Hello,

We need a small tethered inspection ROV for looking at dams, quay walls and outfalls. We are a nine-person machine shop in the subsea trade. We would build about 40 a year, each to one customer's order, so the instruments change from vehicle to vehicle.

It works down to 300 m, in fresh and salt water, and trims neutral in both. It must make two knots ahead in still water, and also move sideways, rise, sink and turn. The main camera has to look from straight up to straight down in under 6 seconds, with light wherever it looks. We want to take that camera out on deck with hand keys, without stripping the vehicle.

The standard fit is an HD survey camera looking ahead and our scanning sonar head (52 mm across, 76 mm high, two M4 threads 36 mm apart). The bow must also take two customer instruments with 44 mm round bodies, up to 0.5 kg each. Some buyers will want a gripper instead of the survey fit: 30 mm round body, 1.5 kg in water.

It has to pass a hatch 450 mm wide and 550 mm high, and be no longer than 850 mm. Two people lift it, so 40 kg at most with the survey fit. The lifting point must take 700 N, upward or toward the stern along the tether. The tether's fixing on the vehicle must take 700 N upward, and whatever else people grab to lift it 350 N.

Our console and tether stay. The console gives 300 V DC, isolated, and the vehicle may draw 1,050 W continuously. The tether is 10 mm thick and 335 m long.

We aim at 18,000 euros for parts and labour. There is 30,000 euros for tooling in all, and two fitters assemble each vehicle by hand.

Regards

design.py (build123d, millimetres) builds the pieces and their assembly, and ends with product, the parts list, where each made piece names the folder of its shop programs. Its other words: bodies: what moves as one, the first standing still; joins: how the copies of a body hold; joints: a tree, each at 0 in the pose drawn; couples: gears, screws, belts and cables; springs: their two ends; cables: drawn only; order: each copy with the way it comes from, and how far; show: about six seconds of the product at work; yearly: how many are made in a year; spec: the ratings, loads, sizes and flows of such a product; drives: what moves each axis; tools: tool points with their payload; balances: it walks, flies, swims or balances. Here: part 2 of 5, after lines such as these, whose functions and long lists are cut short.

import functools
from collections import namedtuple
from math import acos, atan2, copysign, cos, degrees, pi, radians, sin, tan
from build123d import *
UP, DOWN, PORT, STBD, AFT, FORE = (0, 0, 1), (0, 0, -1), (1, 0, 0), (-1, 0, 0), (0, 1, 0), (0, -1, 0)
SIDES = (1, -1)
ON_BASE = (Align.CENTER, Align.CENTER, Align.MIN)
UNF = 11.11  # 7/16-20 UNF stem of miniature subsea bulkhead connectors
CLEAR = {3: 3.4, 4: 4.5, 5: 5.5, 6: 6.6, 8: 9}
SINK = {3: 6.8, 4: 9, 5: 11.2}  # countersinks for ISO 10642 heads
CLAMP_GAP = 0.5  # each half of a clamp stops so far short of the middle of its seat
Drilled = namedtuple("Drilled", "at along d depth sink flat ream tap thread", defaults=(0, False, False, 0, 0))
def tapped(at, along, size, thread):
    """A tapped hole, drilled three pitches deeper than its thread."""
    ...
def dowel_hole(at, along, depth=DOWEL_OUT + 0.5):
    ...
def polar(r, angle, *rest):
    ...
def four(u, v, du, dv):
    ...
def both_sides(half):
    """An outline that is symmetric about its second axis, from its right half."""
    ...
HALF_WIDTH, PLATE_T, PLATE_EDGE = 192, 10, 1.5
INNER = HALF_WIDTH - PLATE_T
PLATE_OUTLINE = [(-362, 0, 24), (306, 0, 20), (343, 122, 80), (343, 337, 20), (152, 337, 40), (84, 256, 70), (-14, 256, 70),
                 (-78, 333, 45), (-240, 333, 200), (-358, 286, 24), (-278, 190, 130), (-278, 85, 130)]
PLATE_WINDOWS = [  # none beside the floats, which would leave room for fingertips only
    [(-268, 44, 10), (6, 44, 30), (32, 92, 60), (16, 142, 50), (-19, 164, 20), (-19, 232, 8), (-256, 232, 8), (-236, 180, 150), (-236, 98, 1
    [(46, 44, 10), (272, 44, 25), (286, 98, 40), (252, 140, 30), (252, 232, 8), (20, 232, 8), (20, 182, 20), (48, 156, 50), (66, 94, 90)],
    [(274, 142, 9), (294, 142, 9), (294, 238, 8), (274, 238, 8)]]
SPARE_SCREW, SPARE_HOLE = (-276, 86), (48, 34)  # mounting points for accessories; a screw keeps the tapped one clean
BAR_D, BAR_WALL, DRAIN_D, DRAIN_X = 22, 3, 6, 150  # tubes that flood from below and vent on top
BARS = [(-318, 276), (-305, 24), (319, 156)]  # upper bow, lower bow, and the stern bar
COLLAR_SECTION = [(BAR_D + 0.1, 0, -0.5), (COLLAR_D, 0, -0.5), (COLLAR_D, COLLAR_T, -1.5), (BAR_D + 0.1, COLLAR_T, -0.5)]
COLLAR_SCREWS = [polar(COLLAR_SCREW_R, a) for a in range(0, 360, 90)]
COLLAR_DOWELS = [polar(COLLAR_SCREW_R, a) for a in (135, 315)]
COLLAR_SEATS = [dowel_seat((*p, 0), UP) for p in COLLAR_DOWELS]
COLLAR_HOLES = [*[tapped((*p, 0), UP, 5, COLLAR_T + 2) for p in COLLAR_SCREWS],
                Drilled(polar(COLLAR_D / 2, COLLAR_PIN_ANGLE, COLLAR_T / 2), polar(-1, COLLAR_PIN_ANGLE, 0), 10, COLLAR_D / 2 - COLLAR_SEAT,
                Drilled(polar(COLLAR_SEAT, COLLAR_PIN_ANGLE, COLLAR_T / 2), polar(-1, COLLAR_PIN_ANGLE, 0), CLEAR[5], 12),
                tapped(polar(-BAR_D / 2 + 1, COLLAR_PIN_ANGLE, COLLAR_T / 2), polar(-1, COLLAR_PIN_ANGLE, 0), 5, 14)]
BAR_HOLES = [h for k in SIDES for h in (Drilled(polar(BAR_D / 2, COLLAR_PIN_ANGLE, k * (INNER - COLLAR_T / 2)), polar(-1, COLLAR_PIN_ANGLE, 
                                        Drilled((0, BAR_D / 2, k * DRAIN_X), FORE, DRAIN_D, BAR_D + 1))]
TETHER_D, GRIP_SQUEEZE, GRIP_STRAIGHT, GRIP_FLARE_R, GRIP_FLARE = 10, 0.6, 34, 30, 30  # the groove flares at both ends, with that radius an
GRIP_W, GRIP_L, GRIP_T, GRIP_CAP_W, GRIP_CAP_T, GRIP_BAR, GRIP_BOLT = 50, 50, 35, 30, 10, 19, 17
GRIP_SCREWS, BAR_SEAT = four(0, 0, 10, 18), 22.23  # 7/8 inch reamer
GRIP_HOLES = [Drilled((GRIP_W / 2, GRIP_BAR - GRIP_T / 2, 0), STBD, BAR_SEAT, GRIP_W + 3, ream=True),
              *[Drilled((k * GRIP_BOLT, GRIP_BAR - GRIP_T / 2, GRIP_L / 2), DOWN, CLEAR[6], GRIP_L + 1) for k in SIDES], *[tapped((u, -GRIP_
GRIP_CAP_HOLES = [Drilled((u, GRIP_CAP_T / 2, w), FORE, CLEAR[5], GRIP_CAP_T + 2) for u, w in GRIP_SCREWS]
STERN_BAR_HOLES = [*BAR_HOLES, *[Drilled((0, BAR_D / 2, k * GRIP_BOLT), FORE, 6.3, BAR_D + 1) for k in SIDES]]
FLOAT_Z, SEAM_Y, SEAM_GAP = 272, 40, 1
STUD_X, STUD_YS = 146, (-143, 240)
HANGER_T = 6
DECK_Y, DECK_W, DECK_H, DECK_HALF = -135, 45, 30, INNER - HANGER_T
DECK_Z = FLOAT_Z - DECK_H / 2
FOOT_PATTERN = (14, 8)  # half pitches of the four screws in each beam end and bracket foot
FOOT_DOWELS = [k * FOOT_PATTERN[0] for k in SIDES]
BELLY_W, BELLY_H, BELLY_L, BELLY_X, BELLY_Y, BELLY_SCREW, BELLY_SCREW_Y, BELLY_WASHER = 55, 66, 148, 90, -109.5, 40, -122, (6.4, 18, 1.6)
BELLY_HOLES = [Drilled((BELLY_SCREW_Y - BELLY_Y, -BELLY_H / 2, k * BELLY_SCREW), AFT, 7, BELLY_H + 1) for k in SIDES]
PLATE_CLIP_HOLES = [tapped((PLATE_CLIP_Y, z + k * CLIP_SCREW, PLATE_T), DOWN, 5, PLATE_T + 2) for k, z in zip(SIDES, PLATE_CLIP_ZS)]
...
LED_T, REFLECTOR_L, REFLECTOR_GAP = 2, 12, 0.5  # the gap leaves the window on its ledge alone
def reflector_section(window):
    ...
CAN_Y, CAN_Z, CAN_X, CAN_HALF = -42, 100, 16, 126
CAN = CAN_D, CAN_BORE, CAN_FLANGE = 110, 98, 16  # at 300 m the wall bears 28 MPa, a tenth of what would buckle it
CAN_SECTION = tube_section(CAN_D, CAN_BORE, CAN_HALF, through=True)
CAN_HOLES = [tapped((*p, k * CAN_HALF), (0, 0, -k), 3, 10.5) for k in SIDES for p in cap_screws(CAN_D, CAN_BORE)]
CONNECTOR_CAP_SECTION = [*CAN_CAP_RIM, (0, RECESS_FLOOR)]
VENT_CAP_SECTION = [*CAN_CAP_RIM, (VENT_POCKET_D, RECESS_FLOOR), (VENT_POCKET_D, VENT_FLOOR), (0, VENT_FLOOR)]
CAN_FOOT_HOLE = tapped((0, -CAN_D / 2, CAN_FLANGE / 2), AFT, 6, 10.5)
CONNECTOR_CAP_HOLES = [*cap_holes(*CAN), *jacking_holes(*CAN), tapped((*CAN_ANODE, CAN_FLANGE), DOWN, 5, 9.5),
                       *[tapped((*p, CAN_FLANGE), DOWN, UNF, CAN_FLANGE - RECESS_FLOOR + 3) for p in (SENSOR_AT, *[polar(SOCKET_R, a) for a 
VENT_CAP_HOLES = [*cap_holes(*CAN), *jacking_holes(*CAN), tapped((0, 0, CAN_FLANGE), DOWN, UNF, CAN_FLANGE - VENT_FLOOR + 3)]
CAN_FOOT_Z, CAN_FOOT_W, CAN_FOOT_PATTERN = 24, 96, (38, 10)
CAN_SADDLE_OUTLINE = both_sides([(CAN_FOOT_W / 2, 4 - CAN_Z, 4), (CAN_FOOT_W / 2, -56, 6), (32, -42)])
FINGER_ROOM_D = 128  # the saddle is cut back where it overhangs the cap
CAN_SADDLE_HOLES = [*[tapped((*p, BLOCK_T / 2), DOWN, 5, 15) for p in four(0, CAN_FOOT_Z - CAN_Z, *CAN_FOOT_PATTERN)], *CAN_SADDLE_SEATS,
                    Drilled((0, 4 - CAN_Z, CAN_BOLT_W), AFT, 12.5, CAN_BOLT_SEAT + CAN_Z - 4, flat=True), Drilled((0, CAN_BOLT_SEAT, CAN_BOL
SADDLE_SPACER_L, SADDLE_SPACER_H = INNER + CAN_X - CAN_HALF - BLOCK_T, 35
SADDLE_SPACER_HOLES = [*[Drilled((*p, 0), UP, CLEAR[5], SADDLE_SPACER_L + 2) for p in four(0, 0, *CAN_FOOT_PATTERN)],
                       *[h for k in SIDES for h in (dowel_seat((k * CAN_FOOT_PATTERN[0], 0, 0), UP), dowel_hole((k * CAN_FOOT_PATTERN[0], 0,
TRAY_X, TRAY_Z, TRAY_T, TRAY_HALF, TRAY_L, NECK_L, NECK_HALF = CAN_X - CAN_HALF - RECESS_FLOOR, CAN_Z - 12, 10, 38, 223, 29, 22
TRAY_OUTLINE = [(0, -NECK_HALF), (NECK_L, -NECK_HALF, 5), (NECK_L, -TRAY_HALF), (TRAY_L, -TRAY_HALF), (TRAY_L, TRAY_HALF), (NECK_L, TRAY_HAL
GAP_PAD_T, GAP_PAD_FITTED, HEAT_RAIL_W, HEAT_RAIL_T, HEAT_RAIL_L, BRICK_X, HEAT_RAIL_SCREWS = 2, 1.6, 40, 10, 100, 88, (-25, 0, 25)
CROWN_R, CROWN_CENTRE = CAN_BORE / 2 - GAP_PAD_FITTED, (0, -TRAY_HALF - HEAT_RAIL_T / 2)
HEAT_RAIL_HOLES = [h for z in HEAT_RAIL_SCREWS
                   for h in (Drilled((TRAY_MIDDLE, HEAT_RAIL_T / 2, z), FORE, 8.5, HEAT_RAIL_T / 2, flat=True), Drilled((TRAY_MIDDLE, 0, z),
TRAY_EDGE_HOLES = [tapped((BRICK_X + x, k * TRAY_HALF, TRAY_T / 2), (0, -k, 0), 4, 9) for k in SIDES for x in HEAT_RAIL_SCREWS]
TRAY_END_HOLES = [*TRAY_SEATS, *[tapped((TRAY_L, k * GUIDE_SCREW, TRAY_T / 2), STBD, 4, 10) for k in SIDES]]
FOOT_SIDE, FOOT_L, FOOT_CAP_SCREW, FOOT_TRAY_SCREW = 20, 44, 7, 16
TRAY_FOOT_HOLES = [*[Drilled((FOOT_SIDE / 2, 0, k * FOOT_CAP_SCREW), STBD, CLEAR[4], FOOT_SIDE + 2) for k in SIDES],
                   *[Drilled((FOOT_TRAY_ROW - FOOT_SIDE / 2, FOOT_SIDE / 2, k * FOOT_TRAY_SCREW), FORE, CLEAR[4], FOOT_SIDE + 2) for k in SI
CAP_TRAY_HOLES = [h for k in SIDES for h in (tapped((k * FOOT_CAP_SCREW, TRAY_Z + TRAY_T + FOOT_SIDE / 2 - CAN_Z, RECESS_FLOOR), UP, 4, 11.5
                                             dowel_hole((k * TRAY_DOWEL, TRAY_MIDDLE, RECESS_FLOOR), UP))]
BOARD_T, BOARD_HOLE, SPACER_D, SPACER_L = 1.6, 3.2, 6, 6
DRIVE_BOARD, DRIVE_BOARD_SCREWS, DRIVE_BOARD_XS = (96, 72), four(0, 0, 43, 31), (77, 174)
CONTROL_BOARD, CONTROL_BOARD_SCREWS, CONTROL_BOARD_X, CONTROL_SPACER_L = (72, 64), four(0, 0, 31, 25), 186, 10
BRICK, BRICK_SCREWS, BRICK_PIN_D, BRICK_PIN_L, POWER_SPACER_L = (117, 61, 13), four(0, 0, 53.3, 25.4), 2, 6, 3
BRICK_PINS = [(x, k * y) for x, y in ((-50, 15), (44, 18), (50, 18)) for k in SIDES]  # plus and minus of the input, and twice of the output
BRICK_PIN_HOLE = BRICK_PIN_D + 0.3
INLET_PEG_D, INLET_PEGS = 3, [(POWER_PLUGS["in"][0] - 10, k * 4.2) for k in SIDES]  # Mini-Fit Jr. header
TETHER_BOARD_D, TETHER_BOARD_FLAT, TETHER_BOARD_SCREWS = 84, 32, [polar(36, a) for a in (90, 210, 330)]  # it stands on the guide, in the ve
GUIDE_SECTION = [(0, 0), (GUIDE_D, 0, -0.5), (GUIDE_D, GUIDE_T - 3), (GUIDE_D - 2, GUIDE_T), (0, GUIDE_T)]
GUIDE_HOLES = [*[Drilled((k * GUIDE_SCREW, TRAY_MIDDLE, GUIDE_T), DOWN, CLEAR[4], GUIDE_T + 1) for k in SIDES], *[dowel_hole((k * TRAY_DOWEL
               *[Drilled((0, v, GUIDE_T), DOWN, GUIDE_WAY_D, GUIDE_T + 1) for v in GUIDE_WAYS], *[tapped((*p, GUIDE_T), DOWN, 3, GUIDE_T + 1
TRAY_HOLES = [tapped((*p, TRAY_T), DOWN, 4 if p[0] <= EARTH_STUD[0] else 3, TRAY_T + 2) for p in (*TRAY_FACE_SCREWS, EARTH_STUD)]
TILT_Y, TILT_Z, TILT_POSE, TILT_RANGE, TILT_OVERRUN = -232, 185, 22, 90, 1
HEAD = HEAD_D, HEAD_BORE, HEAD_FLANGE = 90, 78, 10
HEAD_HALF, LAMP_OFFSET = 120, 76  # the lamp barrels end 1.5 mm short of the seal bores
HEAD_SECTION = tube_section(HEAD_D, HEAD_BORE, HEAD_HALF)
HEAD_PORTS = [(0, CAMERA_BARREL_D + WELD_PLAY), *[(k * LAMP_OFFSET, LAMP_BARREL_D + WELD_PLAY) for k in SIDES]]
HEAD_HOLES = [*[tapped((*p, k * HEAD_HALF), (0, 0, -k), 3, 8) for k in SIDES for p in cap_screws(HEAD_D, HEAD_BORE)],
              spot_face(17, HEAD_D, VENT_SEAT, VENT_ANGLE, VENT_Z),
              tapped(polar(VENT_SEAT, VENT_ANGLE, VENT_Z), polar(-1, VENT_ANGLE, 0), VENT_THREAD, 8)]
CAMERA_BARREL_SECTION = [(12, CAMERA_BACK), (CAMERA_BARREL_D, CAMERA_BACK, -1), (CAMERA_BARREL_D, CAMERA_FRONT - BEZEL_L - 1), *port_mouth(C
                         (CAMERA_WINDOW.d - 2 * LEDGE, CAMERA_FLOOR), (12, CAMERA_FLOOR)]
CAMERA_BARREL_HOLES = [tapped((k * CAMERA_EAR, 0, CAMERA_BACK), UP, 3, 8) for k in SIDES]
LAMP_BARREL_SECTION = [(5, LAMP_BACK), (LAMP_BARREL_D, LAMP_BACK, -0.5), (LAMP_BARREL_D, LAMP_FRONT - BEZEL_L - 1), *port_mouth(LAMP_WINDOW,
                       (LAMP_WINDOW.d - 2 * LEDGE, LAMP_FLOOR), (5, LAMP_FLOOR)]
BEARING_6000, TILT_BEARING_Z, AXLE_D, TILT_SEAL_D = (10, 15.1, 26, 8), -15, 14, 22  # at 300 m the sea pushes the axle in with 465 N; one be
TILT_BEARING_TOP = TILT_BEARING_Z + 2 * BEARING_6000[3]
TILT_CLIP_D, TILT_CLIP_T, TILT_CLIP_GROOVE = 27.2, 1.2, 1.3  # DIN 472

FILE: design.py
DRIVE_CAP_SECTION = [(TILT_SEAL_D, HEAD_FLANGE, -0.5), *cap_rim(*HEAD), (BEARING_6000[2], -SPIGOT_L, -0.4), (BEARING_6000[2], TILT_BEARING_Z - TILT_CLIP_GROOVE),
                     (TILT_CLIP_D, TILT_BEARING_Z - TILT_CLIP_GROOVE), (TILT_CLIP_D, TILT_BEARING_Z), (BEARING_6000[2], TILT_BEARING_Z),
                     (BEARING_6000[2], TILT_BEARING_TOP), (18, TILT_BEARING_TOP), (18, TILT_BEARING_TOP + 1), (AXLE_D + 1, TILT_BEARING_TOP + 1),
                     (AXLE_D + 1, HEAD_FLANGE - SEAL_W - 1), (TILT_SEAL_D, HEAD_FLANGE - SEAL_W - 1)]
STOP_R, STOP_D, STOP_L = 22, 10, 44  # the head of an M6 screw, on a post behind the axle, runs in the hanger's slot
MODULE, GEAR_TEETH, PINION_TEETH, BACKLASH, PRESSURE_ANGLE = 0.8, 40, 20, 0.06, 20
PINION_X = -MODULE * (GEAR_TEETH + PINION_TEETH) / 2
TEETH_FROM, TEETH_TO, GEAR_END, GRUB_Z, AXLE_FLAT, TILT_SHAFT_D, TILT_FLAT = -26, -20, -34, -30, 4.5, 4, 1.5
GEAR_SECTION = [(BEARING_6000[0] + 0.02, GEAR_END), (20, GEAR_END, -0.5), (20, TEETH_FROM), (MODULE * (GEAR_TEETH + 2), TEETH_FROM), (MODULE * (GEAR_TEETH + 2), TEETH_TO),
                (12.6, TEETH_TO), (12.6, TILT_BEARING_Z), (BEARING_6000[0] + 0.02, TILT_BEARING_Z)]
PINION_SECTION = [(TILT_SHAFT_D, GEAR_END), (13, GEAR_END, -0.5), (13, TEETH_FROM - 0.5), (MODULE * (PINION_TEETH + 2), TEETH_FROM - 0.5),
                  (MODULE * (PINION_TEETH + 2), TEETH_TO + 0.5), (TILT_SHAFT_D, TEETH_TO + 0.5)]
GEAR_HOLES, PINION_HOLES = [tapped((10, 0, GRUB_Z), STBD, 4, 7)], [Drilled((6.5, 0, GRUB_Z), STBD, 2.5, 6.8, tap=3, thread=5.6)]
PILLAR_L, MOTOR_PLATE_T, PILLARS = 20, 3, four(-5, 0, 15, 24)
MOTOR_PLATE_Z = -SPIGOT_L - PILLAR_L - MOTOR_PLATE_T
MOTOR_PLATE_OUTLINE = [(16, -30, 6), (16, 30, 6), (-23, 30, 6), (-36, 10, 10), (-36, -10, 10), (-23, -30, 6)]
TILT_MOTOR_D, TILT_MOTOR_L, TILT_MOTOR_SCREW = 25, 54, 8.5
# A bush centres the motor plate on the axle's tail, which sets the gears' mesh. The potentiometer slides on the tail's flat, and is at mid-track when the head looks level.
POT_D, POT_L, POT_EAR_T, POT_SCREW, POT_ROTOR_D, POT_BORE, POT_FLAT, PLATE_BUSH_D, HEAD_ANODE = 22, 6, 3, 15, 10, 6, 2, 8, (27, 0)
AXLE_END = MOTOR_PLATE_Z - POT_L - 1
POT_TAG_R, POT_TAG_ANGLE, POT_CORE_L = 8, 18, 8  # its three tags; the lead's sheath ends short of them
MOTOR_PLATE_HOLES = [*[Drilled((*p, MOTOR_PLATE_T), DOWN, CLEAR[3], 5) for p in [*PILLARS, *[(PINION_X, k * TILT_MOTOR_SCREW) for k in SIDES]]],
                     Drilled((PINION_X, 0, MOTOR_PLATE_T), DOWN, 7, 6, ream=True), Drilled((0, 0, MOTOR_PLATE_T), DOWN, PLATE_BUSH_D - 0.03, 6, ream=True),
                     *[tapped((0, k * POT_SCREW, MOTOR_PLATE_T), DOWN, 3, 5) for k in SIDES]]
DRIVE_CAP_HOLES = [*cap_holes(*HEAD), *jacking_holes(*HEAD), tapped((-STOP_R, 0, HEAD_FLANGE), DOWN, 6, 13), tapped((*HEAD_ANODE, HEAD_FLANGE), DOWN, 4, BUTTON_THREAD),
                   *[tapped((*p, -SPIGOT_L), UP, 3, 10) for p in PILLARS]]
PIVOT_FACE, PIVOT_FLANGE_D, PIVOT_FLANGE_T, PIVOT_SCREW = INNER - HANGER_T - HEAD_HALF, 30, 8, 10.5
PIVOT_PILOT, PIVOT_NECK_D = 8, 15
PIVOT_FLANGE = [(0, PIVOT_FACE + 4), (PIVOT_PILOT, PIVOT_FACE + 4, -0.5), (PIVOT_PILOT, PIVOT_FACE), (PIVOT_FLANGE_D, PIVOT_FACE, -0.5),
                (PIVOT_FLANGE_D, PIVOT_FACE - PIVOT_FLANGE_T, -0.5), (PIVOT_NECK_D, PIVOT_FACE - PIVOT_FLANGE_T, 1)]
# The seal's land is plunge-ground to Ra 0.3, free of lead, as far as a relief. An 18 degree cone, which starts under the lip's free bore, leads the seal on to it.
CONE_D, CONE_L, LAND_END, RELIEF_D, RELIEF_W = 12.4, 2.5, 13, 13.4, 2
SEAL_LAND = [(AXLE_D, LAND_END), (AXLE_D, TILT_BEARING_TOP + CONE_L), (CONE_D, TILT_BEARING_TOP)]
AXLE_SECTION = [*PIVOT_FLANGE, (PIVOT_NECK_D, LAND_END + RELIEF_W), (RELIEF_D, LAND_END + RELIEF_W), (RELIEF_D, LAND_END), *SEAL_LAND,
                (BEARING_6000[0], TILT_BEARING_TOP), (BEARING_6000[0], GEAR_END, -0.5), (POT_BORE - 0.04, GEAR_END), (POT_BORE - 0.04, AXLE_END, -0.5), (0, AXLE_END)]
AXLE_FLATS = [(AXLE_FLAT, TEETH_FROM), (POT_FLAT - 0.02, MOTOR_PLATE_Z)]  # for the gear's set screw and for the potentiometer: distance from the axis, and end
PIVOT_HOLES = [tapped((0, k * PIVOT_SCREW, PIVOT_FACE), DOWN, 4, PIVOT_FLANGE_T + 1.5) for k in SIDES]
JOURNAL_D, BUSH_D, BUSH_L, BUSH_FLANGE, END_PLAY = 12, 16, 14, 2, 1.5  # the bush floats between cap and shoulder, with room to swell
BUSH_SECTION = [(JOURNAL_D, -BUSH_L), (BUSH_D - 0.1, -BUSH_L, -0.5), (BUSH_D - 0.1, 0), (22, 0), (22, BUSH_FLANGE), (JOURNAL_D, BUSH_FLANGE)]
TRUNNION_SECTION = [*PIVOT_FLANGE, (PIVOT_NECK_D, HEAD_FLANGE + BUSH_FLANGE + END_PLAY), (JOURNAL_D - 0.15, HEAD_FLANGE + BUSH_FLANGE + END_PLAY), (JOURNAL_D - 0.15, -2, -1), (0, -2)]
POCKET_D, POCKET_FLOOR = 50, -9
PLAIN_CAP_SECTION = [(0, HEAD_FLANGE - BUSH_L - 1), (BUSH_D, HEAD_FLANGE - BUSH_L - 1), (BUSH_D, HEAD_FLANGE, -0.5), *cap_rim(*HEAD),
                     (POCKET_D, -SPIGOT_L, -0.5), (POCKET_D, POCKET_FLOOR), (0, POCKET_FLOOR)]
HEAD_SOCKET = (0, -24)
CAMERA_BOARD_D, CAMERA_BOARD_FLAT, CAMERA_BOARD_WAY = 74, 27, 8
CAMERA_BOARD_SCREWS = [(-31, 0), (20, 22), (20, -22)]
CAMERA_PLUGS = {"lead": (0, 12), "camera": (-2, -30), "motor": (-23, -17), "pot": (-21, 18), "lamp 1": (21, -12), "lamp 2": (21, 0), "leak": (21, 12)}
PLAIN_CAP_HOLES = [*cap_holes(*HEAD), *jacking_holes(*HEAD), Drilled((*HEAD_SOCKET, HEAD_FLANGE), DOWN, 9.8, HEAD_FLANGE + SPIGOT_L + 2, flat=True, tap=UNF, thread=15),
                   *[tapped((*p, -SPIGOT_L), UP, 3, 8) for p in CAMERA_BOARD_SCREWS]]
HANGER_SCREW, AUX_SCREW, HANGER_ANODE, HANGER_SPARE_HOLE = (-267, 181), (-279, 232), (TILT_Y, 238), (-224, 226)
# All four pivot screws are reached through the side plates' windows. With them out and the head level, pilots and stop slide aft through a gate in each hanger,
GATE_W, GATE_MOUTH, GATE_L = PIVOT_PILOT + 0.3, STOP_D + 2, 60
HANGER_OUTLINE = [(-276, 150, 20), (-216, 150, 30), (-140, 240, 20), (-113, 240, 4), (-113, FLOAT_Z - 1, 4), (-230, FLOAT_Z - 1, 30), (-292, 244, 8), (-292, 220, 10), (-276, 192, 30)]
HANGER_HOLES = [*[Drilled((*p, HANGER_T), DOWN, CLEAR[5], HANGER_T + 2) for p in four(DECK_Y, DECK_Z, *FOOT_PATTERN)],
                *[dowel_hole((DECK_Y + u, DECK_Z, HANGER_T), DOWN, HANGER_T + 2) for u in FOOT_DOWELS], tapped((*HANGER_ANODE, HANGER_T), DOWN, 4, HANGER_T + 2),
                tapped((*HANGER_SCREW, HANGER_T), DOWN, 5, HANGER_T + 2), Drilled((*HANGER_SPARE_HOLE, HANGER_T), DOWN, CLEAR[5], HANGER_T + 2)]


def hanger_holes(side):
    """The screws of the pivot and of the lamp are sunk in the face that lies on the side plate."""
    sunk = [(AUX_SCREW, 5), *[((TILT_Y, TILT_Z + k * PIVOT_SCREW), 4) for k in SIDES]]
    return [*HANGER_HOLES, *[Drilled((*p, HANGER_T * (side > 0)), (0, 0, -side), CLEAR[size], HANGER_T + 2, sink=SINK[size]) for p, size in sunk]]


AUX_D, AUX_L, AUX_FLAT, AUX_SCREW_Z, AUX_DIP, AUX_SHIM, GLAND_THREAD, GLAND_L = 36, 46, 16.5, 14, 30, 4, 8, 12
AUX_FLOOR = AUX_L - AUX_WINDOW.t - REFLECTOR_GAP - REFLECTOR_L - LED_T
AUX_SECTION = [(5, 0), (AUX_D, 0, 6), (AUX_D, AUX_L - BEZEL_L - 1), *port_mouth(AUX_WINDOW, AUX_L), (AUX_WINDOW.d - 2 * LEDGE, AUX_FLOOR), (5, AUX_FLOOR)]
AUX_HOLES = [tapped((0, 0, 0), UP, GLAND_THREAD, 10), Drilled((AUX_D / 2, 0, AUX_SCREW_Z), STBD, 13, AUX_D / 2 - AUX_FLAT, flat=True), tapped((AUX_FLAT, 0, AUX_SCREW_Z), STBD, 5, 7)]

# ---------------------------------------------------------------- survey camera and sonar (z the line of sight)
SURVEY_Y, SURVEY_Z, SURVEY_L, SURVEY_ROOM, SURVEY_EAR = -292, 328, 120, 92, 23
SURVEY_SOCKET, SURVEY_VALVE, SURVEY_ANODE = (0, -20), (0, 20), (20, 0)
SURVEY = SURVEY_D, SURVEY_BORE, SURVEY_FLANGE = 74, 62, 10
SURVEY_SECTION = [(SURVEY_BORE + 1, 0), (SURVEY_D, 0, -0.4), (SURVEY_D, 98, 20), (62, SURVEY_L - BEZEL_L - 1), *port_mouth(SURVEY_WINDOW, SURVEY_L),
                  (SURVEY_WINDOW.d - 2 * LEDGE, SURVEY_ROOM), (SURVEY_BORE, SURVEY_ROOM), (SURVEY_BORE, 1.5)]
SURVEY_HOLES = [tapped((*p, 0), UP, 3, 8) for p in cap_screws(SURVEY_D, SURVEY_BORE)]
SURVEY_CAP_SECTION = [(0, SURVEY_FLANGE), *cap_rim(*SURVEY), (0, -SPIGOT_L)]
SURVEY_CAP_HOLES = [*cap_holes(*SURVEY), *jacking_holes(*SURVEY), tapped((*SURVEY_ANODE, SURVEY_FLANGE), DOWN, 4, BUTTON_THREAD),
                    *[Drilled((*p, SURVEY_FLANGE), DOWN, 9.8, SURVEY_FLANGE + SPIGOT_L + 2, tap=UNF, thread=15) for p in (SURVEY_SOCKET, SURVEY_VALVE)],
                    *[tapped((k * SURVEY_EAR, 0, -SPIGOT_L), UP, 3, 8) for k in SIDES]]
MOUNT_T, MOUNT_HALF, MOUNT_SCREW, STRAP_T, STRAP_LUG, STRAP_TOP, SONAR_SCREW = 30, 62, 53, 24, 18, 45, 18
MOUNT_BAR = BARS[0][1] - SURVEY_Z
MOUNT_OUTLINE = both_sides([(MOUNT_HALF, MOUNT_BAR - 16, 3), (MOUNT_HALF, -CLAMP_GAP)])
MOUNT_HOLES = [Drilled((MOUNT_HALF, MOUNT_BAR, 0), STBD, BAR_SEAT, 2 * MOUNT_HALF + 3, ream=True),
               *[Drilled((k * MOUNT_SCREW, MOUNT_BAR, MOUNT_T / 2), DOWN, CLEAR[6], MOUNT_T + 1) for k in SIDES], *[tapped((k * MOUNT_SCREW, -CLAMP_GAP, 0), FORE, 6, 19) for k in SIDES]]
UPPER_BAR_HOLES = [*BAR_HOLES, *[Drilled((BAR_D / 2, 0, k * MOUNT_SCREW), STBD, 6.3, BAR_D + 1) for k in SIDES]]
STRAP_OUTLINE = both_sides([(MOUNT_HALF, CLAMP_GAP), (MOUNT_HALF, STRAP_LUG, 2), (44, STRAP_LUG, 6), (28, STRAP_TOP, 14)])
STRAP_SEAT = 39
STRAP_HOLES = [*[Drilled((k * MOUNT_SCREW, STRAP_LUG, 0), FORE, CLEAR[6], STRAP_LUG + 2) for k in SIDES],
               *[h for k in SIDES for h in (Drilled((k * SONAR_SCREW, 28, 0), AFT, 8, STRAP_SEAT - 28, flat=True), Drilled((k * SONAR_SCREW, STRAP_TOP, 0), FORE, CLEAR[4], 8))]]
SONAR_SECTION = [(0, 0), (52, 0, -1), (52, 12, -1), (47, 12), (47, 18), (52, 18, -1), (52, 32, -2), (46, 32), (46, 76, 6), (0, 76)]
SONAR_OUTLET, SONAR_OUTLET_Z, SONAR_OUTLET_ANGLE = 38, 24, 55

Foot = namedtuple("Foot", "port starboard screws dowels")  # the copies that stand on the two side plates, and their fixings as (y, z)


def square_foot(port, starboard, y, z, pattern=FOOT_PATTERN):
    return Foot(port, starboard, four(y, z, *pattern), [(y + k * pattern[0], z) for k in SIDES])


FEET = {
    **{f"bar {i}": Foot(f"Bar collar-{2 * i - 1}", f"Bar collar-{2 * i}", *[[(y + u, z + v) for u, v in spots] for spots in (COLLAR_SCREWS, COLLAR_DOWELS)]) for i, (y, z) in enumerate(BARS, 1)},
    "shelf": square_foot("Float shelf-1", "Float shelf-2", STUD_YS[1], DECK_Z),
    "lower saddle": square_foot("Lower saddle-1", "Lower saddle-2", SADDLE_Y, SADDLE_FOOT_ZS[0]),
    "upper saddle": square_foot("Upper saddle-1", "Upper saddle-2", SADDLE_Y, SADDLE_FOOT_ZS[1]),
    "beam": Foot("Centre beam-1", "Centre beam-1", [(BEAM_Y, BEAM_Z + k * BEAM_SCREW) for k in SIDES], [(BEAM_Y, BEAM_Z)]),
    "cleat": Foot("Beam cleat-1", "Beam cleat-2", [(CLEAT_Y, BEAM_Z + k * BEAM_SCREW) for k in SIDES], [(CLEAT_Y, BEAM_Z)]),
    "pad": Foot("Tool pad-1", "Tool pad-2", [(PAD_Y, PAD_Z + k * PAD_SCREW) for k in SIDES], [(PAD_Y + k * PAD_SCREW, PAD_Z + PAD_ROW) for k in SIDES]),
    "rail": Foot("Ballast rail-1", "Ballast rail-1", *[[(RAIL_Y + k * half, RAIL_Z) for k in SIDES] for half in (RAIL_SCREW, RAIL_DOWEL)]),
    "canister": square_foot("Canister saddle-1", "Saddle spacer-1", CAN_Y, CAN_FOOT_Z, CAN_FOOT_PATTERN)}
DECK_FOOT = square_foot("Deck beam-1", "Deck beam-1", DECK_Y, DECK_Z)  # its screws and dowels pass through the hangers


def plate_holes(side):
    """From the outer face: the screws, and a way for the key to the screw that aims the auxiliary lamp"""
    spots = [*[(p, SINK[5]) for foot in (*FEET.values(), DECK_FOOT) for p in foot.screws], (HANGER_SCREW, SINK[5]), (AUX_SCREW, CLEAR[5] + 1), (SPARE_HOLE, CLEAR[5] + 1)]
    return [Drilled((*p, PLATE_T * (side > 0)), (0, 0, -side), CLEAR[5], PLATE_T + 2, sink=sink) for p, sink in spots]


def plate_jig_holes(side):
    """The dowel holes of the inner face, and the tapped mounting point."""
    return [*[dowel_hole((*p, PLATE_T * (side < 0)), (0, 0, side)) for foot in (*FEET.values(), DECK_FOOT) for p in foot.dowels],
            tapped((*SPARE_SCREW, PLATE_T * (side > 0)), (0, 0, -side), 5, PLATE_T + 2)._replace(sink=SINK[5])]


# ================================================================ sketches and features
def outline(corners):
    """A polygon whose corners are rounded or chamfered."""
    with BuildSketch(mode=Mode.PRIVATE) as sketch:
        with BuildLine():
            Polyline(*[c[:2] for c in corners], close=True)
        make_face()
        for u, v, size in (c for c in corners if len(c) > 2):
            corner = sketch.vertices().sort_by_distance((u, v, 0))[0]
            if size > 0:
                fillet(corner, size)
            else:
                chamfer(corner, -size)
    return sketch.sketch


def half_section(section):
    """The half section of a turned piece, in the XZ plane."""
    return Plane.XZ * outline([(c[0] / 2, *c[1:]) for c in section])


def drill(holes):
    """Cuts the holes in the part being built: drill point, thread at its major diameter, countersink."""
    for size in dict.fromkeys(hole[2:] for hole in holes):
        hole = Drilled(None, None, *size)
        with Locations(*[Plane(h.at, z_dir=h.along) for h in holes if h[2:] == size]):
            Cylinder(hole.d / 2, hole.depth, align=ON_BASE, mode=Mode.SUBTRACT)
            if not hole.flat:
                with Locations((0, 0, hole.depth)):
                    Cone(hole.d / 2, 0, 0.3 * hole.d, align=ON_BASE, mode=Mode.SUBTRACT)
            if hole.tap:
                Cylinder(hole.tap / 2, hole.thread, align=ON_BASE, mode=Mode.SUBTRACT)
            if hole.sink:
                Cone(hole.sink / 2, 0, hole.sink / 2, align=ON_BASE, mode=Mode.SUBTRACT)


def turned(section, holes=()):
    with BuildPart() as piece:
        revolve(half_section(section), Axis.Z)
        drill(holes)
    return piece.part


def ring(bore, outside, length):
    with BuildPart() as piece:
        with BuildSketch():
            Circle(outside / 2)
            Circle(bore / 2, mode=Mode.SUBTRACT)
        extrude(amount=length)
    return piece.part


def plate(profile, thickness, holes):
    """A flat piece standing on z = 0."""
    with BuildPart() as piece:
        extrude(profile, amount=thickness, dir=UP)
        drill(holes)
    return piece.part


def block(profile, thickness, holes):
    """A milled block, centred on z = 0."""
    with BuildPart() as piece:
        extrude(profile, amount=thickness / 2, both=True)
        drill(holes)
    return piece.part


def bar(width, height, start, end, holes):
    with BuildPart() as piece:
        with BuildSketch(Plane.XY.offset(start)):
            Rectangle(width, height)
        extrude(amount=end - start)
        drill(holes)
    return piece.part


def seat_profile(corners, seat_d):
    """A saddle's outline, less the round seat about its origin."""
    with BuildSketch(mode=Mode.PRIVATE) as sketch:
        add(outline(corners))
        Circle(seat_d / 2, mode=Mode.SUBTRACT)
    return sketch.sketch


# ================================================================ frame
@functools.cache
def side_plate_profile():
    with BuildSketch(mode=Mode.PRIVATE) as sketch:
        add(outline(PLATE_OUTLINE))
        for window in PLATE_WINDOWS:
            add(outline(window), mode=Mode.SUBTRACT)
    return sketch.sketch


def side_plate(side, more_holes=()):
    """Edges are rounded and screws sunk on the outer face."""
    with BuildPart() as piece:
        extrude(side_plate_profile(), amount=PLATE_T, dir=UP)
        fillet(piece.faces().sort_by(Axis.Z)[-(side > 0)].edges(), PLATE_EDGE)
        drill([*plate_holes(side), *plate_jig_holes(side), *more_holes])
    return piece.part


def make_port_plate():
    return side_plate(1)


def make_starboard_plate():
    return side_plate(-1, PLATE_CLIP_HOLES)


def make_cross_bar(holes=BAR_HOLES):
    with BuildPart() as piece:
        Cylinder(BAR_D / 2, 2 * INNER)
        Cylinder(BAR_D / 2 - BAR_WALL, 2 * INNER, mode=Mode.SUBTRACT)
        drill(holes)
    return piece.part


def make_upper_bar():
    return make_cross_bar(UPPER_BAR_HOLES)


def make_stern_bar():
    return make_cross_bar(STERN_BAR_HOLES)


def tether_jaw(width, thickness, holes):
    """Flat bar with half of the tether's groove in its -y face."""
    with BuildLine(mode=Mode.PRIVATE) as course:
        Line((0, -GRIP_STRAIGHT / 2), (0, GRIP_STRAIGHT / 2))
        for k in SIDES:
            CenterArc((GRIP_FLARE_R, k * GRIP_STRAIGHT / 2), GRIP_FLARE_R, 180, -k * GRIP_FLARE)
    groove = Pos(0, -(thickness + GRIP_SQUEEZE) / 2) * (Plane.YZ * course.wire())
    with BuildPart() as jaw:
        Box(width, thickness, GRIP_L)
        with BuildSketch(Plane(groove @ 0, x_dir=PORT, z_dir=groove % 0)):
            Circle(TETHER_D / 2)
        sweep(path=groove, mode=Mode.SUBTRACT)
        drill(holes)
    return jaw.part

def make_tether_clamp():
    return tether_jaw(GRIP_W, GRIP_T, GRIP_HOLES)


def make_tether_cap():
    return tether_jaw(GRIP_CAP_W, GRIP_CAP_T, GRIP_CAP_HOLES)


def make_bar_collar():
    return turned(COLLAR_SECTION, [*COLLAR_HOLES, *COLLAR_SEATS])


def make_deck_beam():
    return bar(DECK_W, DECK_H, -DECK_HALF, DECK_HALF, DECK_HOLES)


def make_float_shelf():
    return block(outline(SHELF_OUTLINE), BLOCK_T, SHELF_HOLES)


def make_centre_beam():
    return plate(outline(BEAM_OUTLINE), BEAM_T, BEAM_HOLES)


def make_yoke_block():
    return bar(YOKE_BLOCK_W, FLOAT_Z - YOKE_FOOT, 0, YOKE_BLOCK_L, YOKE_BLOCK_HOLES)


def make_spine():
    return bar(YOKE_BLOCK_W, FLOAT_Z - YOKE_FOOT, 0, SPINE_L, SPINE_HOLES)


def make_beam_cleat():
    return bar(CLEAT_W, CLEAT_H, 0, CLEAT_L, CLEAT_HOLES)


def make_lifting_yoke():
    return plate(outline(YOKE_OUTLINE), BEAM_T, YOKE_HOLES)


def make_saddle_spacer():
    """Stands between the starboard plate and its canister saddle."""
    return bar(CAN_FOOT_W, SADDLE_SPACER_H, 0, SADDLE_SPACER_L, SADDLE_SPACER_HOLES)


def make_handle():
    with BuildPart() as handle:
        extrude(outline(HANDLE_OUTLINE), amount=HANDLE_T / 2, both=True)
        fillet(handle.faces().filter_by(Plane.XY).edges(), HANDLE_EDGE)
        drill(HANDLE_HOLES)
    return handle.part


def make_ballast_rail():
    return bar(RAIL_W, RAIL_T, -INNER, INNER, RAIL_HOLES)


def trim_plate_profile():
    with BuildSketch(mode=Mode.PRIVATE) as sketch:
        RectangleRounded(*TRIM_PLATE, 4)
        with GridLocations(2 * TRIM_SCREW, 0, 2, 1):
            Circle(3.5, mode=Mode.SUBTRACT)
    return sketch.sketch


def make_trim_plate():
    return plate(trim_plate_profile(), TRIM_T, [])


def make_tool_pad():
    return bar(PAD_W, PAD_SIDE, -PAD_SIDE / 2, PAD_END, PAD_HOLES)


def make_tool_cradle():
    return block(seat_profile(CRADLE_OUTLINE, TOOL_D), CRADLE_T, CRADLE_HOLES)


def make_tool_cap():
    return block(seat_profile(TOOL_CAP_OUTLINE, TOOL_D), CRADLE_T, TOOL_CAP_HOLES)


@functools.cache
def hanger_profile():
    with BuildSketch(mode=Mode.PRIVATE) as sketch:
        add(outline(HANGER_OUTLINE))
        sweep_half = TILT_RANGE + TILT_OVERRUN
        with BuildLine(mode=Mode.PRIVATE):
            track = CenterArc((TILT_Y, TILT_Z), STOP_R, -sweep_half, 2 * sweep_half)
        SlotArc(track, STOP_D + 1, mode=Mode.SUBTRACT)  # its ends are the tilt's hard stops
        for start, width in ((0, GATE_W), (STOP_R + 2, GATE_MOUTH)):
            with Locations((TILT_Y + start + GATE_L / 2, TILT_Z)):
                SlotCenterToCenter(GATE_L, width, mode=Mode.SUBTRACT)
    return sketch.sketch


def make_port_hanger():
    return plate(hanger_profile(), HANGER_T, hanger_holes(1))


def make_starboard_hanger():
    return plate(hanger_profile(), HANGER_T, hanger_holes(-1))


# ================================================================ floats
def float_section(y, half, wall, ridge, trough):
    with BuildSketch(Plane.XZ.offset(-y), mode=Mode.PRIVATE) as sketch:
        with BuildLine():
            Polyline((-half, wall), (-half, SKIRT_Z), (half, SKIRT_Z), (half, wall))
            for k in SIDES:
                Bezier((k * half, wall), (k * half, wall + 0.75 * (ridge - wall)), (k * (half - 15), ridge), (k * RIDGE_X, ridge))
                Bezier((k * RIDGE_X, ridge), (k * 0.65 * RIDGE_X, ridge), (k * 0.55 * RIDGE_X, trough), (0, trough))
        make_face()
    return sketch.sketch


def above_skirt(edges):
    return [e for e in edges if (e @ 0.5).Z > SKIRT_Z + 1]


def rim_of(body, cutter):
    """The edges where the walls that a cutter left meet the rest of the body."""
    walls = [f for f in body.faces() if f.geom_type in (GeomType.PLANE, GeomType.CYLINDER) and f.center().Z > SKIRT_Z + 1 and cutter.shell().distance_to(f.center()) < 0.01]
    edges = [e for f in walls for e in f.edges()]
    return above_skirt(e for e in edges if sum(e.is_same(other) for other in edges) == 1)


@functools.cache
def float_skin():
    """Both floats as one body: lobed bow, trough, stern notch and a scoop over each canted thruster."""
    with BuildPart(mode=Mode.PRIVATE) as skin:
        loft([float_section(*row) for row in FLOAT_ROWS])
        fillet(above_skirt(skin.faces().sort_by(Axis.Y)[0].edges()), BOW_EDGE)
        fillet(above_skirt(skin.faces().sort_by(Axis.Y)[-1].edges()), STERN_EDGE)
        for bay, edge in ((BOW_BAY, BAY_EDGE), (STERN_NOTCH, NOTCH_EDGE)):
            cutter = extrude(Pos(0, 0, SKIRT_Z) * outline(bay), amount=200, dir=UP, mode=Mode.SUBTRACT)
            fillet(rim_of(skin.part, cutter), edge)
        for k in SIDES:
            with Locations(Pos(k * CANTED_X, SEAM_Y, CANTED_Z) * Rot(0, k * CANT, 90 - 90 * k)):
                cutter = Cylinder(SCOOP_R, 400, mode=Mode.SUBTRACT)
            fillet(rim_of(skin.part, cutter), SCOOP_EDGE)
    return skin.part


def float_half(way):
    """The float ahead of the seam (-1) or abaft it (1), with its half of the recess for the lifting yoke."""
    with BuildPart() as half:
        add(float_skin())
        split(bisect_by=Plane.XY.offset(FLOAT_Z))
        split(bisect_by=Plane((0, SEAM_Y + way * SEAM_GAP / 2, 0), z_dir=(0, way, 0)))
        extrude(Plane.XZ.offset(-SEAM_Y) * outline(YOKE_RECESS), amount=BEAM_T / 2 + 1, both=True, mode=Mode.SUBTRACT)
    return half.part


def float_keels():
    with BuildPart(mode=Mode.PRIVATE) as keels:
        extrude(Plane.YZ.offset(KEEL_XS[0]) * outline(KEEL_OUTLINE), amount=KEEL_XS[1] - KEEL_XS[0], dir=PORT)
        with Locations(Pos(CANTED_X, SEAM_Y, CANTED_Z) * Rot(0, CANT, 0)):
            Cylinder(SCOOP_R + 1, 400, mode=Mode.SUBTRACT)
        mirror(about=Plane.YZ)
    return keels.part


def bow_float_casting():
    with BuildPart() as casting:
        add(float_half(-1))
        fillet([e for e in casting.faces().filter_by(Plane.XY).sort_by(Axis.Z)[0].edges() if e.center().Y < SEAM_Y - 2 * SCOOP_R], FOOT_EDGE)
        add(float_keels())
    return casting.part


def make_bow_float():
    with BuildPart() as piece:
        add(bow_float_casting())
        drill(FLOAT_HOLES[0])
    return piece.part


def stern_float_casting():
    with BuildPart() as casting:
        add(float_half(1))
        with BuildSketch(Plane.XZ.offset(-TUNNEL_Y)):  # room for the upper nozzles
            with Locations(*[(k * LEVEL_X, LEVEL_ZS[1]) for k in SIDES]):
                Circle(TUNNEL_R)
        extrude(amount=-100, mode=Mode.SUBTRACT)
    return casting.part


def make_stern_float():
    with BuildPart() as piece:
        add(stern_float_casting())
        drill(FLOAT_HOLES[1])
    return piece.part


def make_belly_float():
    return bar(BELLY_W, BELLY_H, -BELLY_L / 2, BELLY_L / 2, BELLY_HOLES)


def make_float_sleeve():
    return ring(SLEEVE_D - 2 * SLEEVE_WALL, SLEEVE_D, WELL_Z - FLOAT_Z)


def make_arm_post():
    return turned(ARM_POST_SECTION, ARM_POST_HOLES)


def make_instrument_arm():
    with BuildPart() as arm:
        extrude(outline(ARM_OUTLINE), amount=ARM_T, dir=UP)
        fillet(arm.faces().filter_by(Plane.XY).edges(), ARM_EDGE)
        drill(ARM_HOLES)
    return arm.part


def ring_profile():
    with BuildSketch(mode=Mode.PRIVATE) as sketch:
        add(outline(RING_OUTLINE))
        Circle(RING_BORE / 2, mode=Mode.SUBTRACT)
        with Locations((RING_PINCH_X, RING_SLIT_V)):
            Rectangle(26, RING_SLIT, mode=Mode.SUBTRACT)
    return sketch.sketch


def make_instrument_ring():
    return plate(ring_profile(), ARM_T, RING_HOLES)


# ================================================================ thruster
def make_thruster_housing():
    return turned(POD_SECTION, [*MOTOR_HOLES, *OIL_WAYS, *POD_HOLES])


def make_thruster_nose():
    return turned(NOSE_SECTION, NOSE_HOLES)


def make_tail_cap():
    return turned(TAIL_SECTION, TAIL_HOLES)


def make_compensator_liner():
    return turned(LINER_SECTION)


def make_compensator_piston():
    return turned(PISTON_SECTION)


def make_propeller_shaft():
    with BuildPart() as shaft:
        revolve(half_section(SHAFT_SECTION), Axis.Z)
        drill([SHAFT_SOCKET, *SHAFT_HOLES])
        with BuildSketch(Plane.YZ):  # keyway, through the socket's wall
            with Locations((0, COUPLING_Z)):
                SlotOverall(2 * (OUTPUT_END - COUPLING_Z), KEY_W, rotation=90)
        extrude(amount=COUPLING_D, mode=Mode.SUBTRACT)
    return shaft.part


def nozzle_moulding():
    """Ring and hub, joined by three swept struts; all faces are drafted from the throat and the crown."""
    with BuildPart(mode=Mode.PRIVATE) as strut:
        for radius, chord in STRUT_ENDS:
            with BuildSketch(Plane.YZ.offset(radius)):
                with Locations((0, NOSE_SCREW_Z + STRUT_SLOPE * (radius - NOZZLE_SEAT))):
                    Ellipse(chord / 2, STRUT_T / 2, rotation=90)
        loft()
    with BuildPart() as moulding:
        revolve(half_section(NOZZLE_SECTION), Axis.Z)
        revolve(half_section(NOZZLE_HUB), Axis.Z)
        with PolarLocations(0, len(NOSE_SCREW_ANGLES), start_angle=60):
            add(strut.part)
    return moulding.part


def make_nozzle():
    with BuildPart() as nozzle:
        add(nozzle_moulding())
        drill(NOZZLE_HOLES)
    return nozzle.part


def make_propeller_insert():
    with BuildPart() as insert:
        revolve(half_section(INSERT_SECTION), Axis.Z)
        with Locations((0, 0, HUB_Z)):
            Box(2 * INSERT_D, PIN_SLOT_W, PIN_SLOT_TOP - HUB_Z, align=ON_BASE, mode=Mode.SUBTRACT)
    return insert.part


def blade_sections(hand):
    """For each row: its plane, the place of one edge from the blade's middle, and the thickness along the axis."""
    for radius, chord, thickness in BLADE_ROWS:
        slope = atan2(PROP_PITCH, 2 * pi * radius)
        yield Plane.YZ.offset(radius).shift_origin((radius, 0, BLADE_Z)), Vector(polar(chord / 2, hand * degrees(slope))), thickness / cos(slope)


def blade_shadow(hand):
    """The room under a blade, up to the line through its two edges, where the mould parts."""
    with BuildPart(mode=Mode.PRIVATE) as shadow:
        for plane, edge, _ in blade_sections(hand):
            (u, v, _), foot = 1.1 * edge, HUB_Z - BLADE_Z - 1
            with BuildSketch(plane):
                add(outline([(u, v), (-u, -v), (-u - 1, foot), (u + 1, foot)]))
        loft()
    return shadow.part


def propeller(hand):
    """Square-tipped blades of constant pitch on a hub that is moulded over the insert."""
    with BuildPart(mode=Mode.PRIVATE) as blade:
        for plane, edge, thickness in blade_sections(hand):
            with BuildSketch(plane):
                with BuildLine():
                    for bulge in (Vector(0, k * thickness * 2 / 3) for k in SIDES):
                        Bezier(edge, 0.9 * edge + bulge, bulge - 0.9 * edge, -edge)
                make_face()
        loft()
        Cylinder(PROP_R, 2 * NOZZLE_OUT, rotation=(0, 0, 180), mode=Mode.INTERSECT)
    shadow = blade_shadow(hand)
    with BuildPart() as piece:
        revolve(half_section([(0, HUB_Z), (HUB_D + HUB_DRAFT, HUB_Z), (HUB_D, HUB_TOP), (0, HUB_TOP)]), Axis.Z)
        with PolarLocations(0, BLADES, start_angle=BLADE_START):
            add(shadow, mode=Mode.SUBTRACT)
        revolve(half_section([(0, HUB_Z), (HUB_D - HUB_DRAFT, HUB_Z), (HUB_D - 0.1, HUB_TOP), (0, HUB_TOP)]), Axis.Z)
        with PolarLocations(0, BLADES, start_angle=BLADE_START):
            add(blade.part)
        revolve(half_section([(0, HUB_Z), *INSERT_SECTION[1:-3], (0, HUB_TOP)]), Axis.Z, mode=Mode.SUBTRACT)
    return piece.part


def make_right_propeller():
    return propeller(1)


def make_left_propeller():
    return propeller(-1)


def clamp_cap_profile():
    with BuildSketch(mode=Mode.PRIVATE) as sketch:
        Circle(POD_D / 2 + 5)
        RectangleRounded(2 * CLAMP_HALF, 2 * CLAMP_LUG, 1.5)
        fillet([v for v in sketch.vertices() if abs(v.Y - CLAMP_LUG) < 0.01 and abs(v.X) < CLAMP_SCREW], 4.5)
        Circle(POD_D / 2, mode=Mode.SUBTRACT)
        split(bisect_by=Plane.ZX.offset(CLAMP_GAP))
    return sketch.sketch


def make_clamp_cap():
    return block(clamp_cap_profile(), CLAMP_T, CLAMP_HOLES)


def make_lower_saddle():
    return block(seat_profile(LOW_SADDLE_OUTLINE, POD_D), BLOCK_T, LOW_SADDLE_HOLES)


def make_upper_saddle():
    return block(seat_profile(HIGH_SADDLE_OUTLINE, POD_D), BLOCK_T, HIGH_SADDLE_HOLES)


def canted_saddle_profile():
    with BuildSketch(mode=Mode.PRIVATE) as sketch:
        Circle(CANTED_RING_D / 2)
        Rectangle(CANTED_STEM_W, CANTED_REACH, align=(Align.CENTER, Align.MAX))
        RectangleRounded(CANTED_LUGS_W, CANTED_PINCH + 6, 1.5, align=(Align.CENTER, Align.MIN))
        fillet([v for v in sketch.vertices() if 1 < abs(v.Y) < CANTED_RING_D / 2], 4.5)
    return sketch.sketch

def make_canted_saddle():
    with BuildPart() as saddle:
        extrude(canted_saddle_profile(), amount=CANTED_T / 2, both=True)
        Cylinder(POD_D / 2, CANTED_T, mode=Mode.SUBTRACT)
        Box(CANTED_SLIT, 2 * CANTED_PINCH, CANTED_T, align=(Align.CENTER, Align.MIN, Align.CENTER), mode=Mode.SUBTRACT)
        drill(CANTED_SADDLE_HOLES)
    return saddle.part


# ================================================================ electronics canister
def make_canister_tube():
    return turned(CAN_SECTION, CAN_HOLES)


def make_connector_cap():
    return turned(CONNECTOR_CAP_SECTION, [*CONNECTOR_CAP_HOLES, *CAP_TRAY_HOLES, CAN_FOOT_HOLE])


def make_vent_cap():
    return turned(VENT_CAP_SECTION, [*VENT_CAP_HOLES, CAN_FOOT_HOLE])


def make_canister_saddle():
    with BuildPart() as saddle:
        extrude(seat_profile(CAN_SADDLE_OUTLINE, CAN_D), amount=BLOCK_T / 2, both=True)
        with Locations((0, 0, CAN_FLANGE - BLOCK_T / 2)):
            Cylinder(FINGER_ROOM_D / 2, BLOCK_T, align=ON_BASE, mode=Mode.SUBTRACT)
        drill(CAN_SADDLE_HOLES)
    return saddle.part


def make_board_tray():
    return plate(outline(TRAY_OUTLINE), TRAY_T, [*TRAY_HOLES, *TRAY_EDGE_HOLES, *TRAY_END_HOLES])


def make_tray_guide():
    return turned(GUIDE_SECTION, GUIDE_HOLES)


def make_heat_rail():
    with BuildPart() as rail:
        with BuildSketch():
            Rectangle(HEAT_RAIL_W, HEAT_RAIL_T)
            with Locations(CROWN_CENTRE):
                Circle(CROWN_R, mode=Mode.INTERSECT)
        extrude(amount=HEAT_RAIL_L / 2, both=True)
        drill(HEAT_RAIL_HOLES)
    return rail.part


def make_tray_foot():
    return bar(FOOT_SIDE, FOOT_SIDE, -FOOT_L / 2, FOOT_L / 2, TRAY_FOOT_HOLES)


def square_board(size, screws):
    with BuildPart() as board:
        with BuildSketch():
            RectangleRounded(*size, 2)
            with Locations(*screws):
                Circle(BOARD_HOLE / 2, mode=Mode.SUBTRACT)
        extrude(amount=BOARD_T)
    return board.part


def make_drive_board():
    return square_board(DRIVE_BOARD, DRIVE_BOARD_SCREWS)


def make_control_board():
    return square_board(CONTROL_BOARD, CONTROL_BOARD_SCREWS)


def make_power_board():
    with BuildPart() as board:
        add(square_board(BRICK[:2], BRICK_SCREWS))
        with Locations(*BRICK_PINS):
            Hole(BRICK_PIN_HOLE / 2)
        with Locations(*INLET_PEGS):
            Hole(INLET_PEG_D / 2)
    return board.part


def make_tether_board():
    with BuildPart() as board:
        with BuildSketch():
            Circle(TETHER_BOARD_D / 2)
            split(bisect_by=Plane.ZX.offset(-TETHER_BOARD_FLAT))
            with Locations(*TETHER_BOARD_SCREWS):
                Circle(BOARD_HOLE / 2, mode=Mode.SUBTRACT)
        extrude(amount=BOARD_T)
    return board.part


def make_camera_board():
    with BuildPart() as board:
        with BuildSketch():
            Circle(CAMERA_BOARD_D / 2)
            split(bisect_by=Plane.YZ.offset(CAMERA_BOARD_FLAT), keep=Keep.BOTTOM)
            with Locations(*CAMERA_BOARD_SCREWS):
                Circle(BOARD_HOLE / 2, mode=Mode.SUBTRACT)
            with Locations((HEAD_SOCKET[0], -HEAD_SOCKET[1])):
                Circle(CAMERA_BOARD_WAY / 2, mode=Mode.SUBTRACT)
        extrude(amount=BOARD_T)
    return board.part


# ================================================================ camera head and lamps
def make_head_tube():
    with BuildPart() as tube:
        revolve(half_section(HEAD_SECTION), Axis.Z)
        with BuildSketch(Plane.YZ):
            for z, d in HEAD_PORTS:
                with Locations((0, z)):
                    Circle(d / 2)
        extrude(amount=HEAD_D, mode=Mode.SUBTRACT)
        drill(HEAD_HOLES)
    return tube.part


def make_camera_barrel():
    return turned(CAMERA_BARREL_SECTION, CAMERA_BARREL_HOLES)


def make_lamp_barrel():
    return turned(LAMP_BARREL_SECTION)


def make_camera_bezel():
    return turned(bezel_section(CAMERA_WINDOW))


def make_lamp_bezel():
    return turned(bezel_section(LAMP_WINDOW))


def make_aux_bezel():
    return turned(bezel_section(AUX_WINDOW))


def make_survey_bezel():
    return turned(bezel_section(SURVEY_WINDOW))


def make_lamp_reflector():
    return turned(reflector_section(LAMP_WINDOW))


def make_aux_reflector():
    return turned(reflector_section(AUX_WINDOW))


def make_aux_lamp_body():
    return turned(AUX_SECTION, AUX_HOLES)


def make_drive_cap():
    return turned(DRIVE_CAP_SECTION, DRIVE_CAP_HOLES)


def make_plain_cap():
    return turned(PLAIN_CAP_SECTION, PLAIN_CAP_HOLES)


def make_tilt_axle():
    with BuildPart() as axle:
        revolve(half_section(AXLE_SECTION), Axis.Z)
        for flat, end in AXLE_FLATS:
            with Locations((flat + AXLE_D / 2, 0, AXLE_END)):
                Box(AXLE_D, AXLE_D, end - AXLE_END, align=ON_BASE, mode=Mode.SUBTRACT)
        drill(PIVOT_HOLES)
    return axle.part


def make_trunnion():
    return turned(TRUNNION_SECTION, PIVOT_HOLES)


def make_stop_post():
    return ring(POST_D - 2 * POST_WALL, POST_D, STOP_L)


def make_pivot_bush():
    return turned(BUSH_SECTION)


def tooth_gap(teeth):
    """The room between two involute teeth, about +x."""
    pitch_r = MODULE * teeth / 2
    base_r, root_r, tip_r = pitch_r * cos(radians(PRESSURE_ANGLE)), pitch_r - 1.25 * MODULE, pitch_r + 1.3 * MODULE

    def involute(r):
        angle = acos(min(base_r / r, 1))
        return tan(angle) - angle

    flank = [polar(r, degrees((pi * MODULE / 2 + BACKLASH) / (2 * pitch_r) + involute(r) - involute(pitch_r))) for r in (root_r + (tip_r - root_r) * i / 5 for i in range(6))]
    other = [(x, -y) for x, y in flank]
    with BuildSketch(mode=Mode.PRIVATE) as gap:
        with BuildLine():
            Spline(*flank)
            Spline(*other)
            Line(flank[0], other[0])
            Line(flank[-1], other[-1])
        make_face()
    return gap.sketch


def spur_gear(section, teeth, holes):
    gap = tooth_gap(teeth)
    with BuildPart() as gear:
        revolve(half_section(section), Axis.Z)
        drill(holes)
        with BuildSketch(Plane.XY.offset(GEAR_END)):
            with PolarLocations(0, teeth, start_angle=180 / teeth):
                add(gap)
        extrude(amount=-GEAR_END, mode=Mode.SUBTRACT)
    return gear.part


def make_tilt_gear():
    return spur_gear(GEAR_SECTION, GEAR_TEETH, GEAR_HOLES)


def make_tilt_pinion():
    return spur_gear(PINION_SECTION, PINION_TEETH, PINION_HOLES)


def make_motor_plate():
    return plate(outline(MOTOR_PLATE_OUTLINE), MOTOR_PLATE_T, MOTOR_PLATE_HOLES)


# ================================================================ survey camera
def make_survey_housing():
    return turned(SURVEY_SECTION, SURVEY_HOLES)


def make_survey_cap():
    return turned(SURVEY_CAP_SECTION, SURVEY_CAP_HOLES)


def make_survey_mount():
    return block(seat_profile(MOUNT_OUTLINE, SURVEY_D), MOUNT_T, MOUNT_HOLES)


def make_survey_strap():
    return block(seat_profile(STRAP_OUTLINE, SURVEY_D), STRAP_T, STRAP_HOLES)


# ================================================================ bought parts
CAP_HEAD = {3: (5.5, 2.5), 4: (7, 3), 5: (8.5, 4), 6: (10, 5), 8: (13, 6)}  # ISO 4762: head, key
BUTTON_HEAD = {3: (5.7, 1.65), 4: (7.6, 2.2), 5: (9.5, 2.75), 6: (10.5, 3.3)}  # ISO 7380: head, height
SMALL_KEY = {3: 2, 4: 2.5, 5: 3, 6: 4}


def socket_screw(size, length, head, key):
    top = head[-1][1]
    with BuildPart() as screw:
        revolve(half_section([(0, -length), (size, -length, -0.1 * size), *head, (0, top)]), Axis.Z)
        with BuildSketch(Plane.XY.offset(top)):
            RegularPolygon(key / 2, 6, major_radius=False)
        extrude(amount=-0.4 * size, mode=Mode.SUBTRACT)
    return screw.part


@functools.cache
def cap_screw(size, length):
    head, key = CAP_HEAD[size]
    return socket_screw(size, length, [(size, 0), (head, 0), (head, size, -0.08 * size)], key)


@functools.cache
def button_screw(size, length):
    head, height = BUTTON_HEAD[size]
    return socket_screw(size, length, [(size, 0), (head, 0), (head, 0.2 * height), (0.78 * head, 0.7 * height), (0.45 * head, height)], SMALL_KEY[size])


@functools.cache
def sunk_screw(size, length):
    return socket_screw(size, length, [(size, -0.62 * size), (2.24 * size, 0)], SMALL_KEY[size])


@functools.cache
def set_screw(size, length):
    return socket_screw(size, length, [(size, 0)], size / 2)


def hexagon_part(section, flats, start, height):
    """A turned part with a spanner hexagon; its bore, if any, is part of the section."""
    with BuildPart() as piece:
        revolve(half_section(section), Axis.Z)
        with BuildSketch(Plane.XY.offset(start)):
            Circle(flats)
            RegularPolygon(flats / 2, 6, major_radius=False, mode=Mode.SUBTRACT)
        extrude(amount=height, mode=Mode.SUBTRACT)
    return piece.part


def make_lock_nut():
    return hexagon_part([(6, 0), (11.4, 0, -0.6), (11.4, 5.2, -0.6), (9.4, 5.2), (8, 7), (6, 7)], 10, 0, 6)


def make_dome_nut():
    return hexagon_part([(8, 0), (14.9, 0, -0.8), (14.9, 6.4, -0.8), (12.3, 6.4), (12.3, 16, 6), (0, 16), (0, 9.6), (8, 9.6)], 13, 0, 7)


@functools.cache
def dowel(d, length):
    return turned([(0, 0), (d, 0, -0.3), (d, length, -0.3), (0, length)])


def stud(length):
    return turned([(0, -length), (8, -length, -0.6), (8, 0), (0, 0)])


@functools.cache
def o_ring(bore, cord):
    with BuildPart() as piece:
        Torus((bore + cord) / 2, cord / 2)
    return piece.part


def lip_seal(shaft, outside):
    """Drawn free: the lip is 1 mm under the shaft, the rubber case 0.25 over its bore."""
    return turned([(shaft - 1, 1), (shaft, 0), (shaft + 2.4, 0), (shaft + 2.4, 3), (outside - 2.4, 3), (outside - 2.4, 0), (outside + 0.25, 0),
                   (outside + 0.25, SEAL_W, -0.5), (shaft + 1, SEAL_W), (shaft - 1, 2)])


def open_ring(bore, outside, thickness, gap, lug=0):
    """A circlip; that for a bore has lugs for the pliers."""
    with BuildPart() as clip:
        with BuildSketch():
            Circle(outside / 2)
            Circle(bore / 2, mode=Mode.SUBTRACT)
            if lug:
                with Locations(*[polar((outside - lug) / 2 - 0.1, k * 26) for k in SIDES]):
                    Circle(lug / 2)
                    Circle(1, mode=Mode.SUBTRACT)
            Rectangle(outside, gap, align=(Align.MIN, Align.CENTER), mode=Mode.SUBTRACT)
        extrude(amount=thickness)
    return clip.part


def inner_ring(bearing):
    bore, shoulder, _, width = bearing
    return turned([(bore, 0, -0.3), (shoulder, 0), (shoulder, width), (bore, width, -0.3)])


def outer_ring(bearing):
    _, shoulder, outside, width = bearing
    return turned([(shoulder + 0.1, 0), (outside, 0, -0.3), (outside, width, -0.3), (shoulder + 0.1, width)])


def d_shaft(d, flat, start, end):
    with BuildPart() as shaft:
        revolve(half_section([(0, start), (d - 0.02, start), (d - 0.02, end, -0.4), (0, end)]), Axis.Z)
        with Locations((flat + d / 2, 0, end)):
            Box(d, d, 2 * (end - start - 8), mode=Mode.SUBTRACT)
    return shaft.part


def make_thruster_motor():
    gear_end = MOTOR_FACE - GEARHEAD_L
    with BuildPart() as motor:
        revolve(half_section([(0, MOTOR_END), (MOTOR_D, MOTOR_END, -1), (MOTOR_D, gear_end), (GEARHEAD_D, gear_end), (GEARHEAD_D, MOTOR_FACE, -0.5), (PILOT_D - 0.04, MOTOR_FACE),
                              (PILOT_D - 0.04, MOTOR_FACE + 2, -0.5), (SHAFT_D + 0.04, MOTOR_FACE + 2), (SHAFT_D + 0.04, MOTOR_FACE - 6), (0, MOTOR_FACE - 6)]), Axis.Z)
        drill([Drilled((*p, MOTOR_FACE), DOWN, 3, 8, flat=True) for p in MOTOR_SCREWS])
        with Locations(*[(x - 2, y, z + 1) for x, y, z in MOTOR_TAGS]):
            Box(4, 2, 6)
    return motor.part
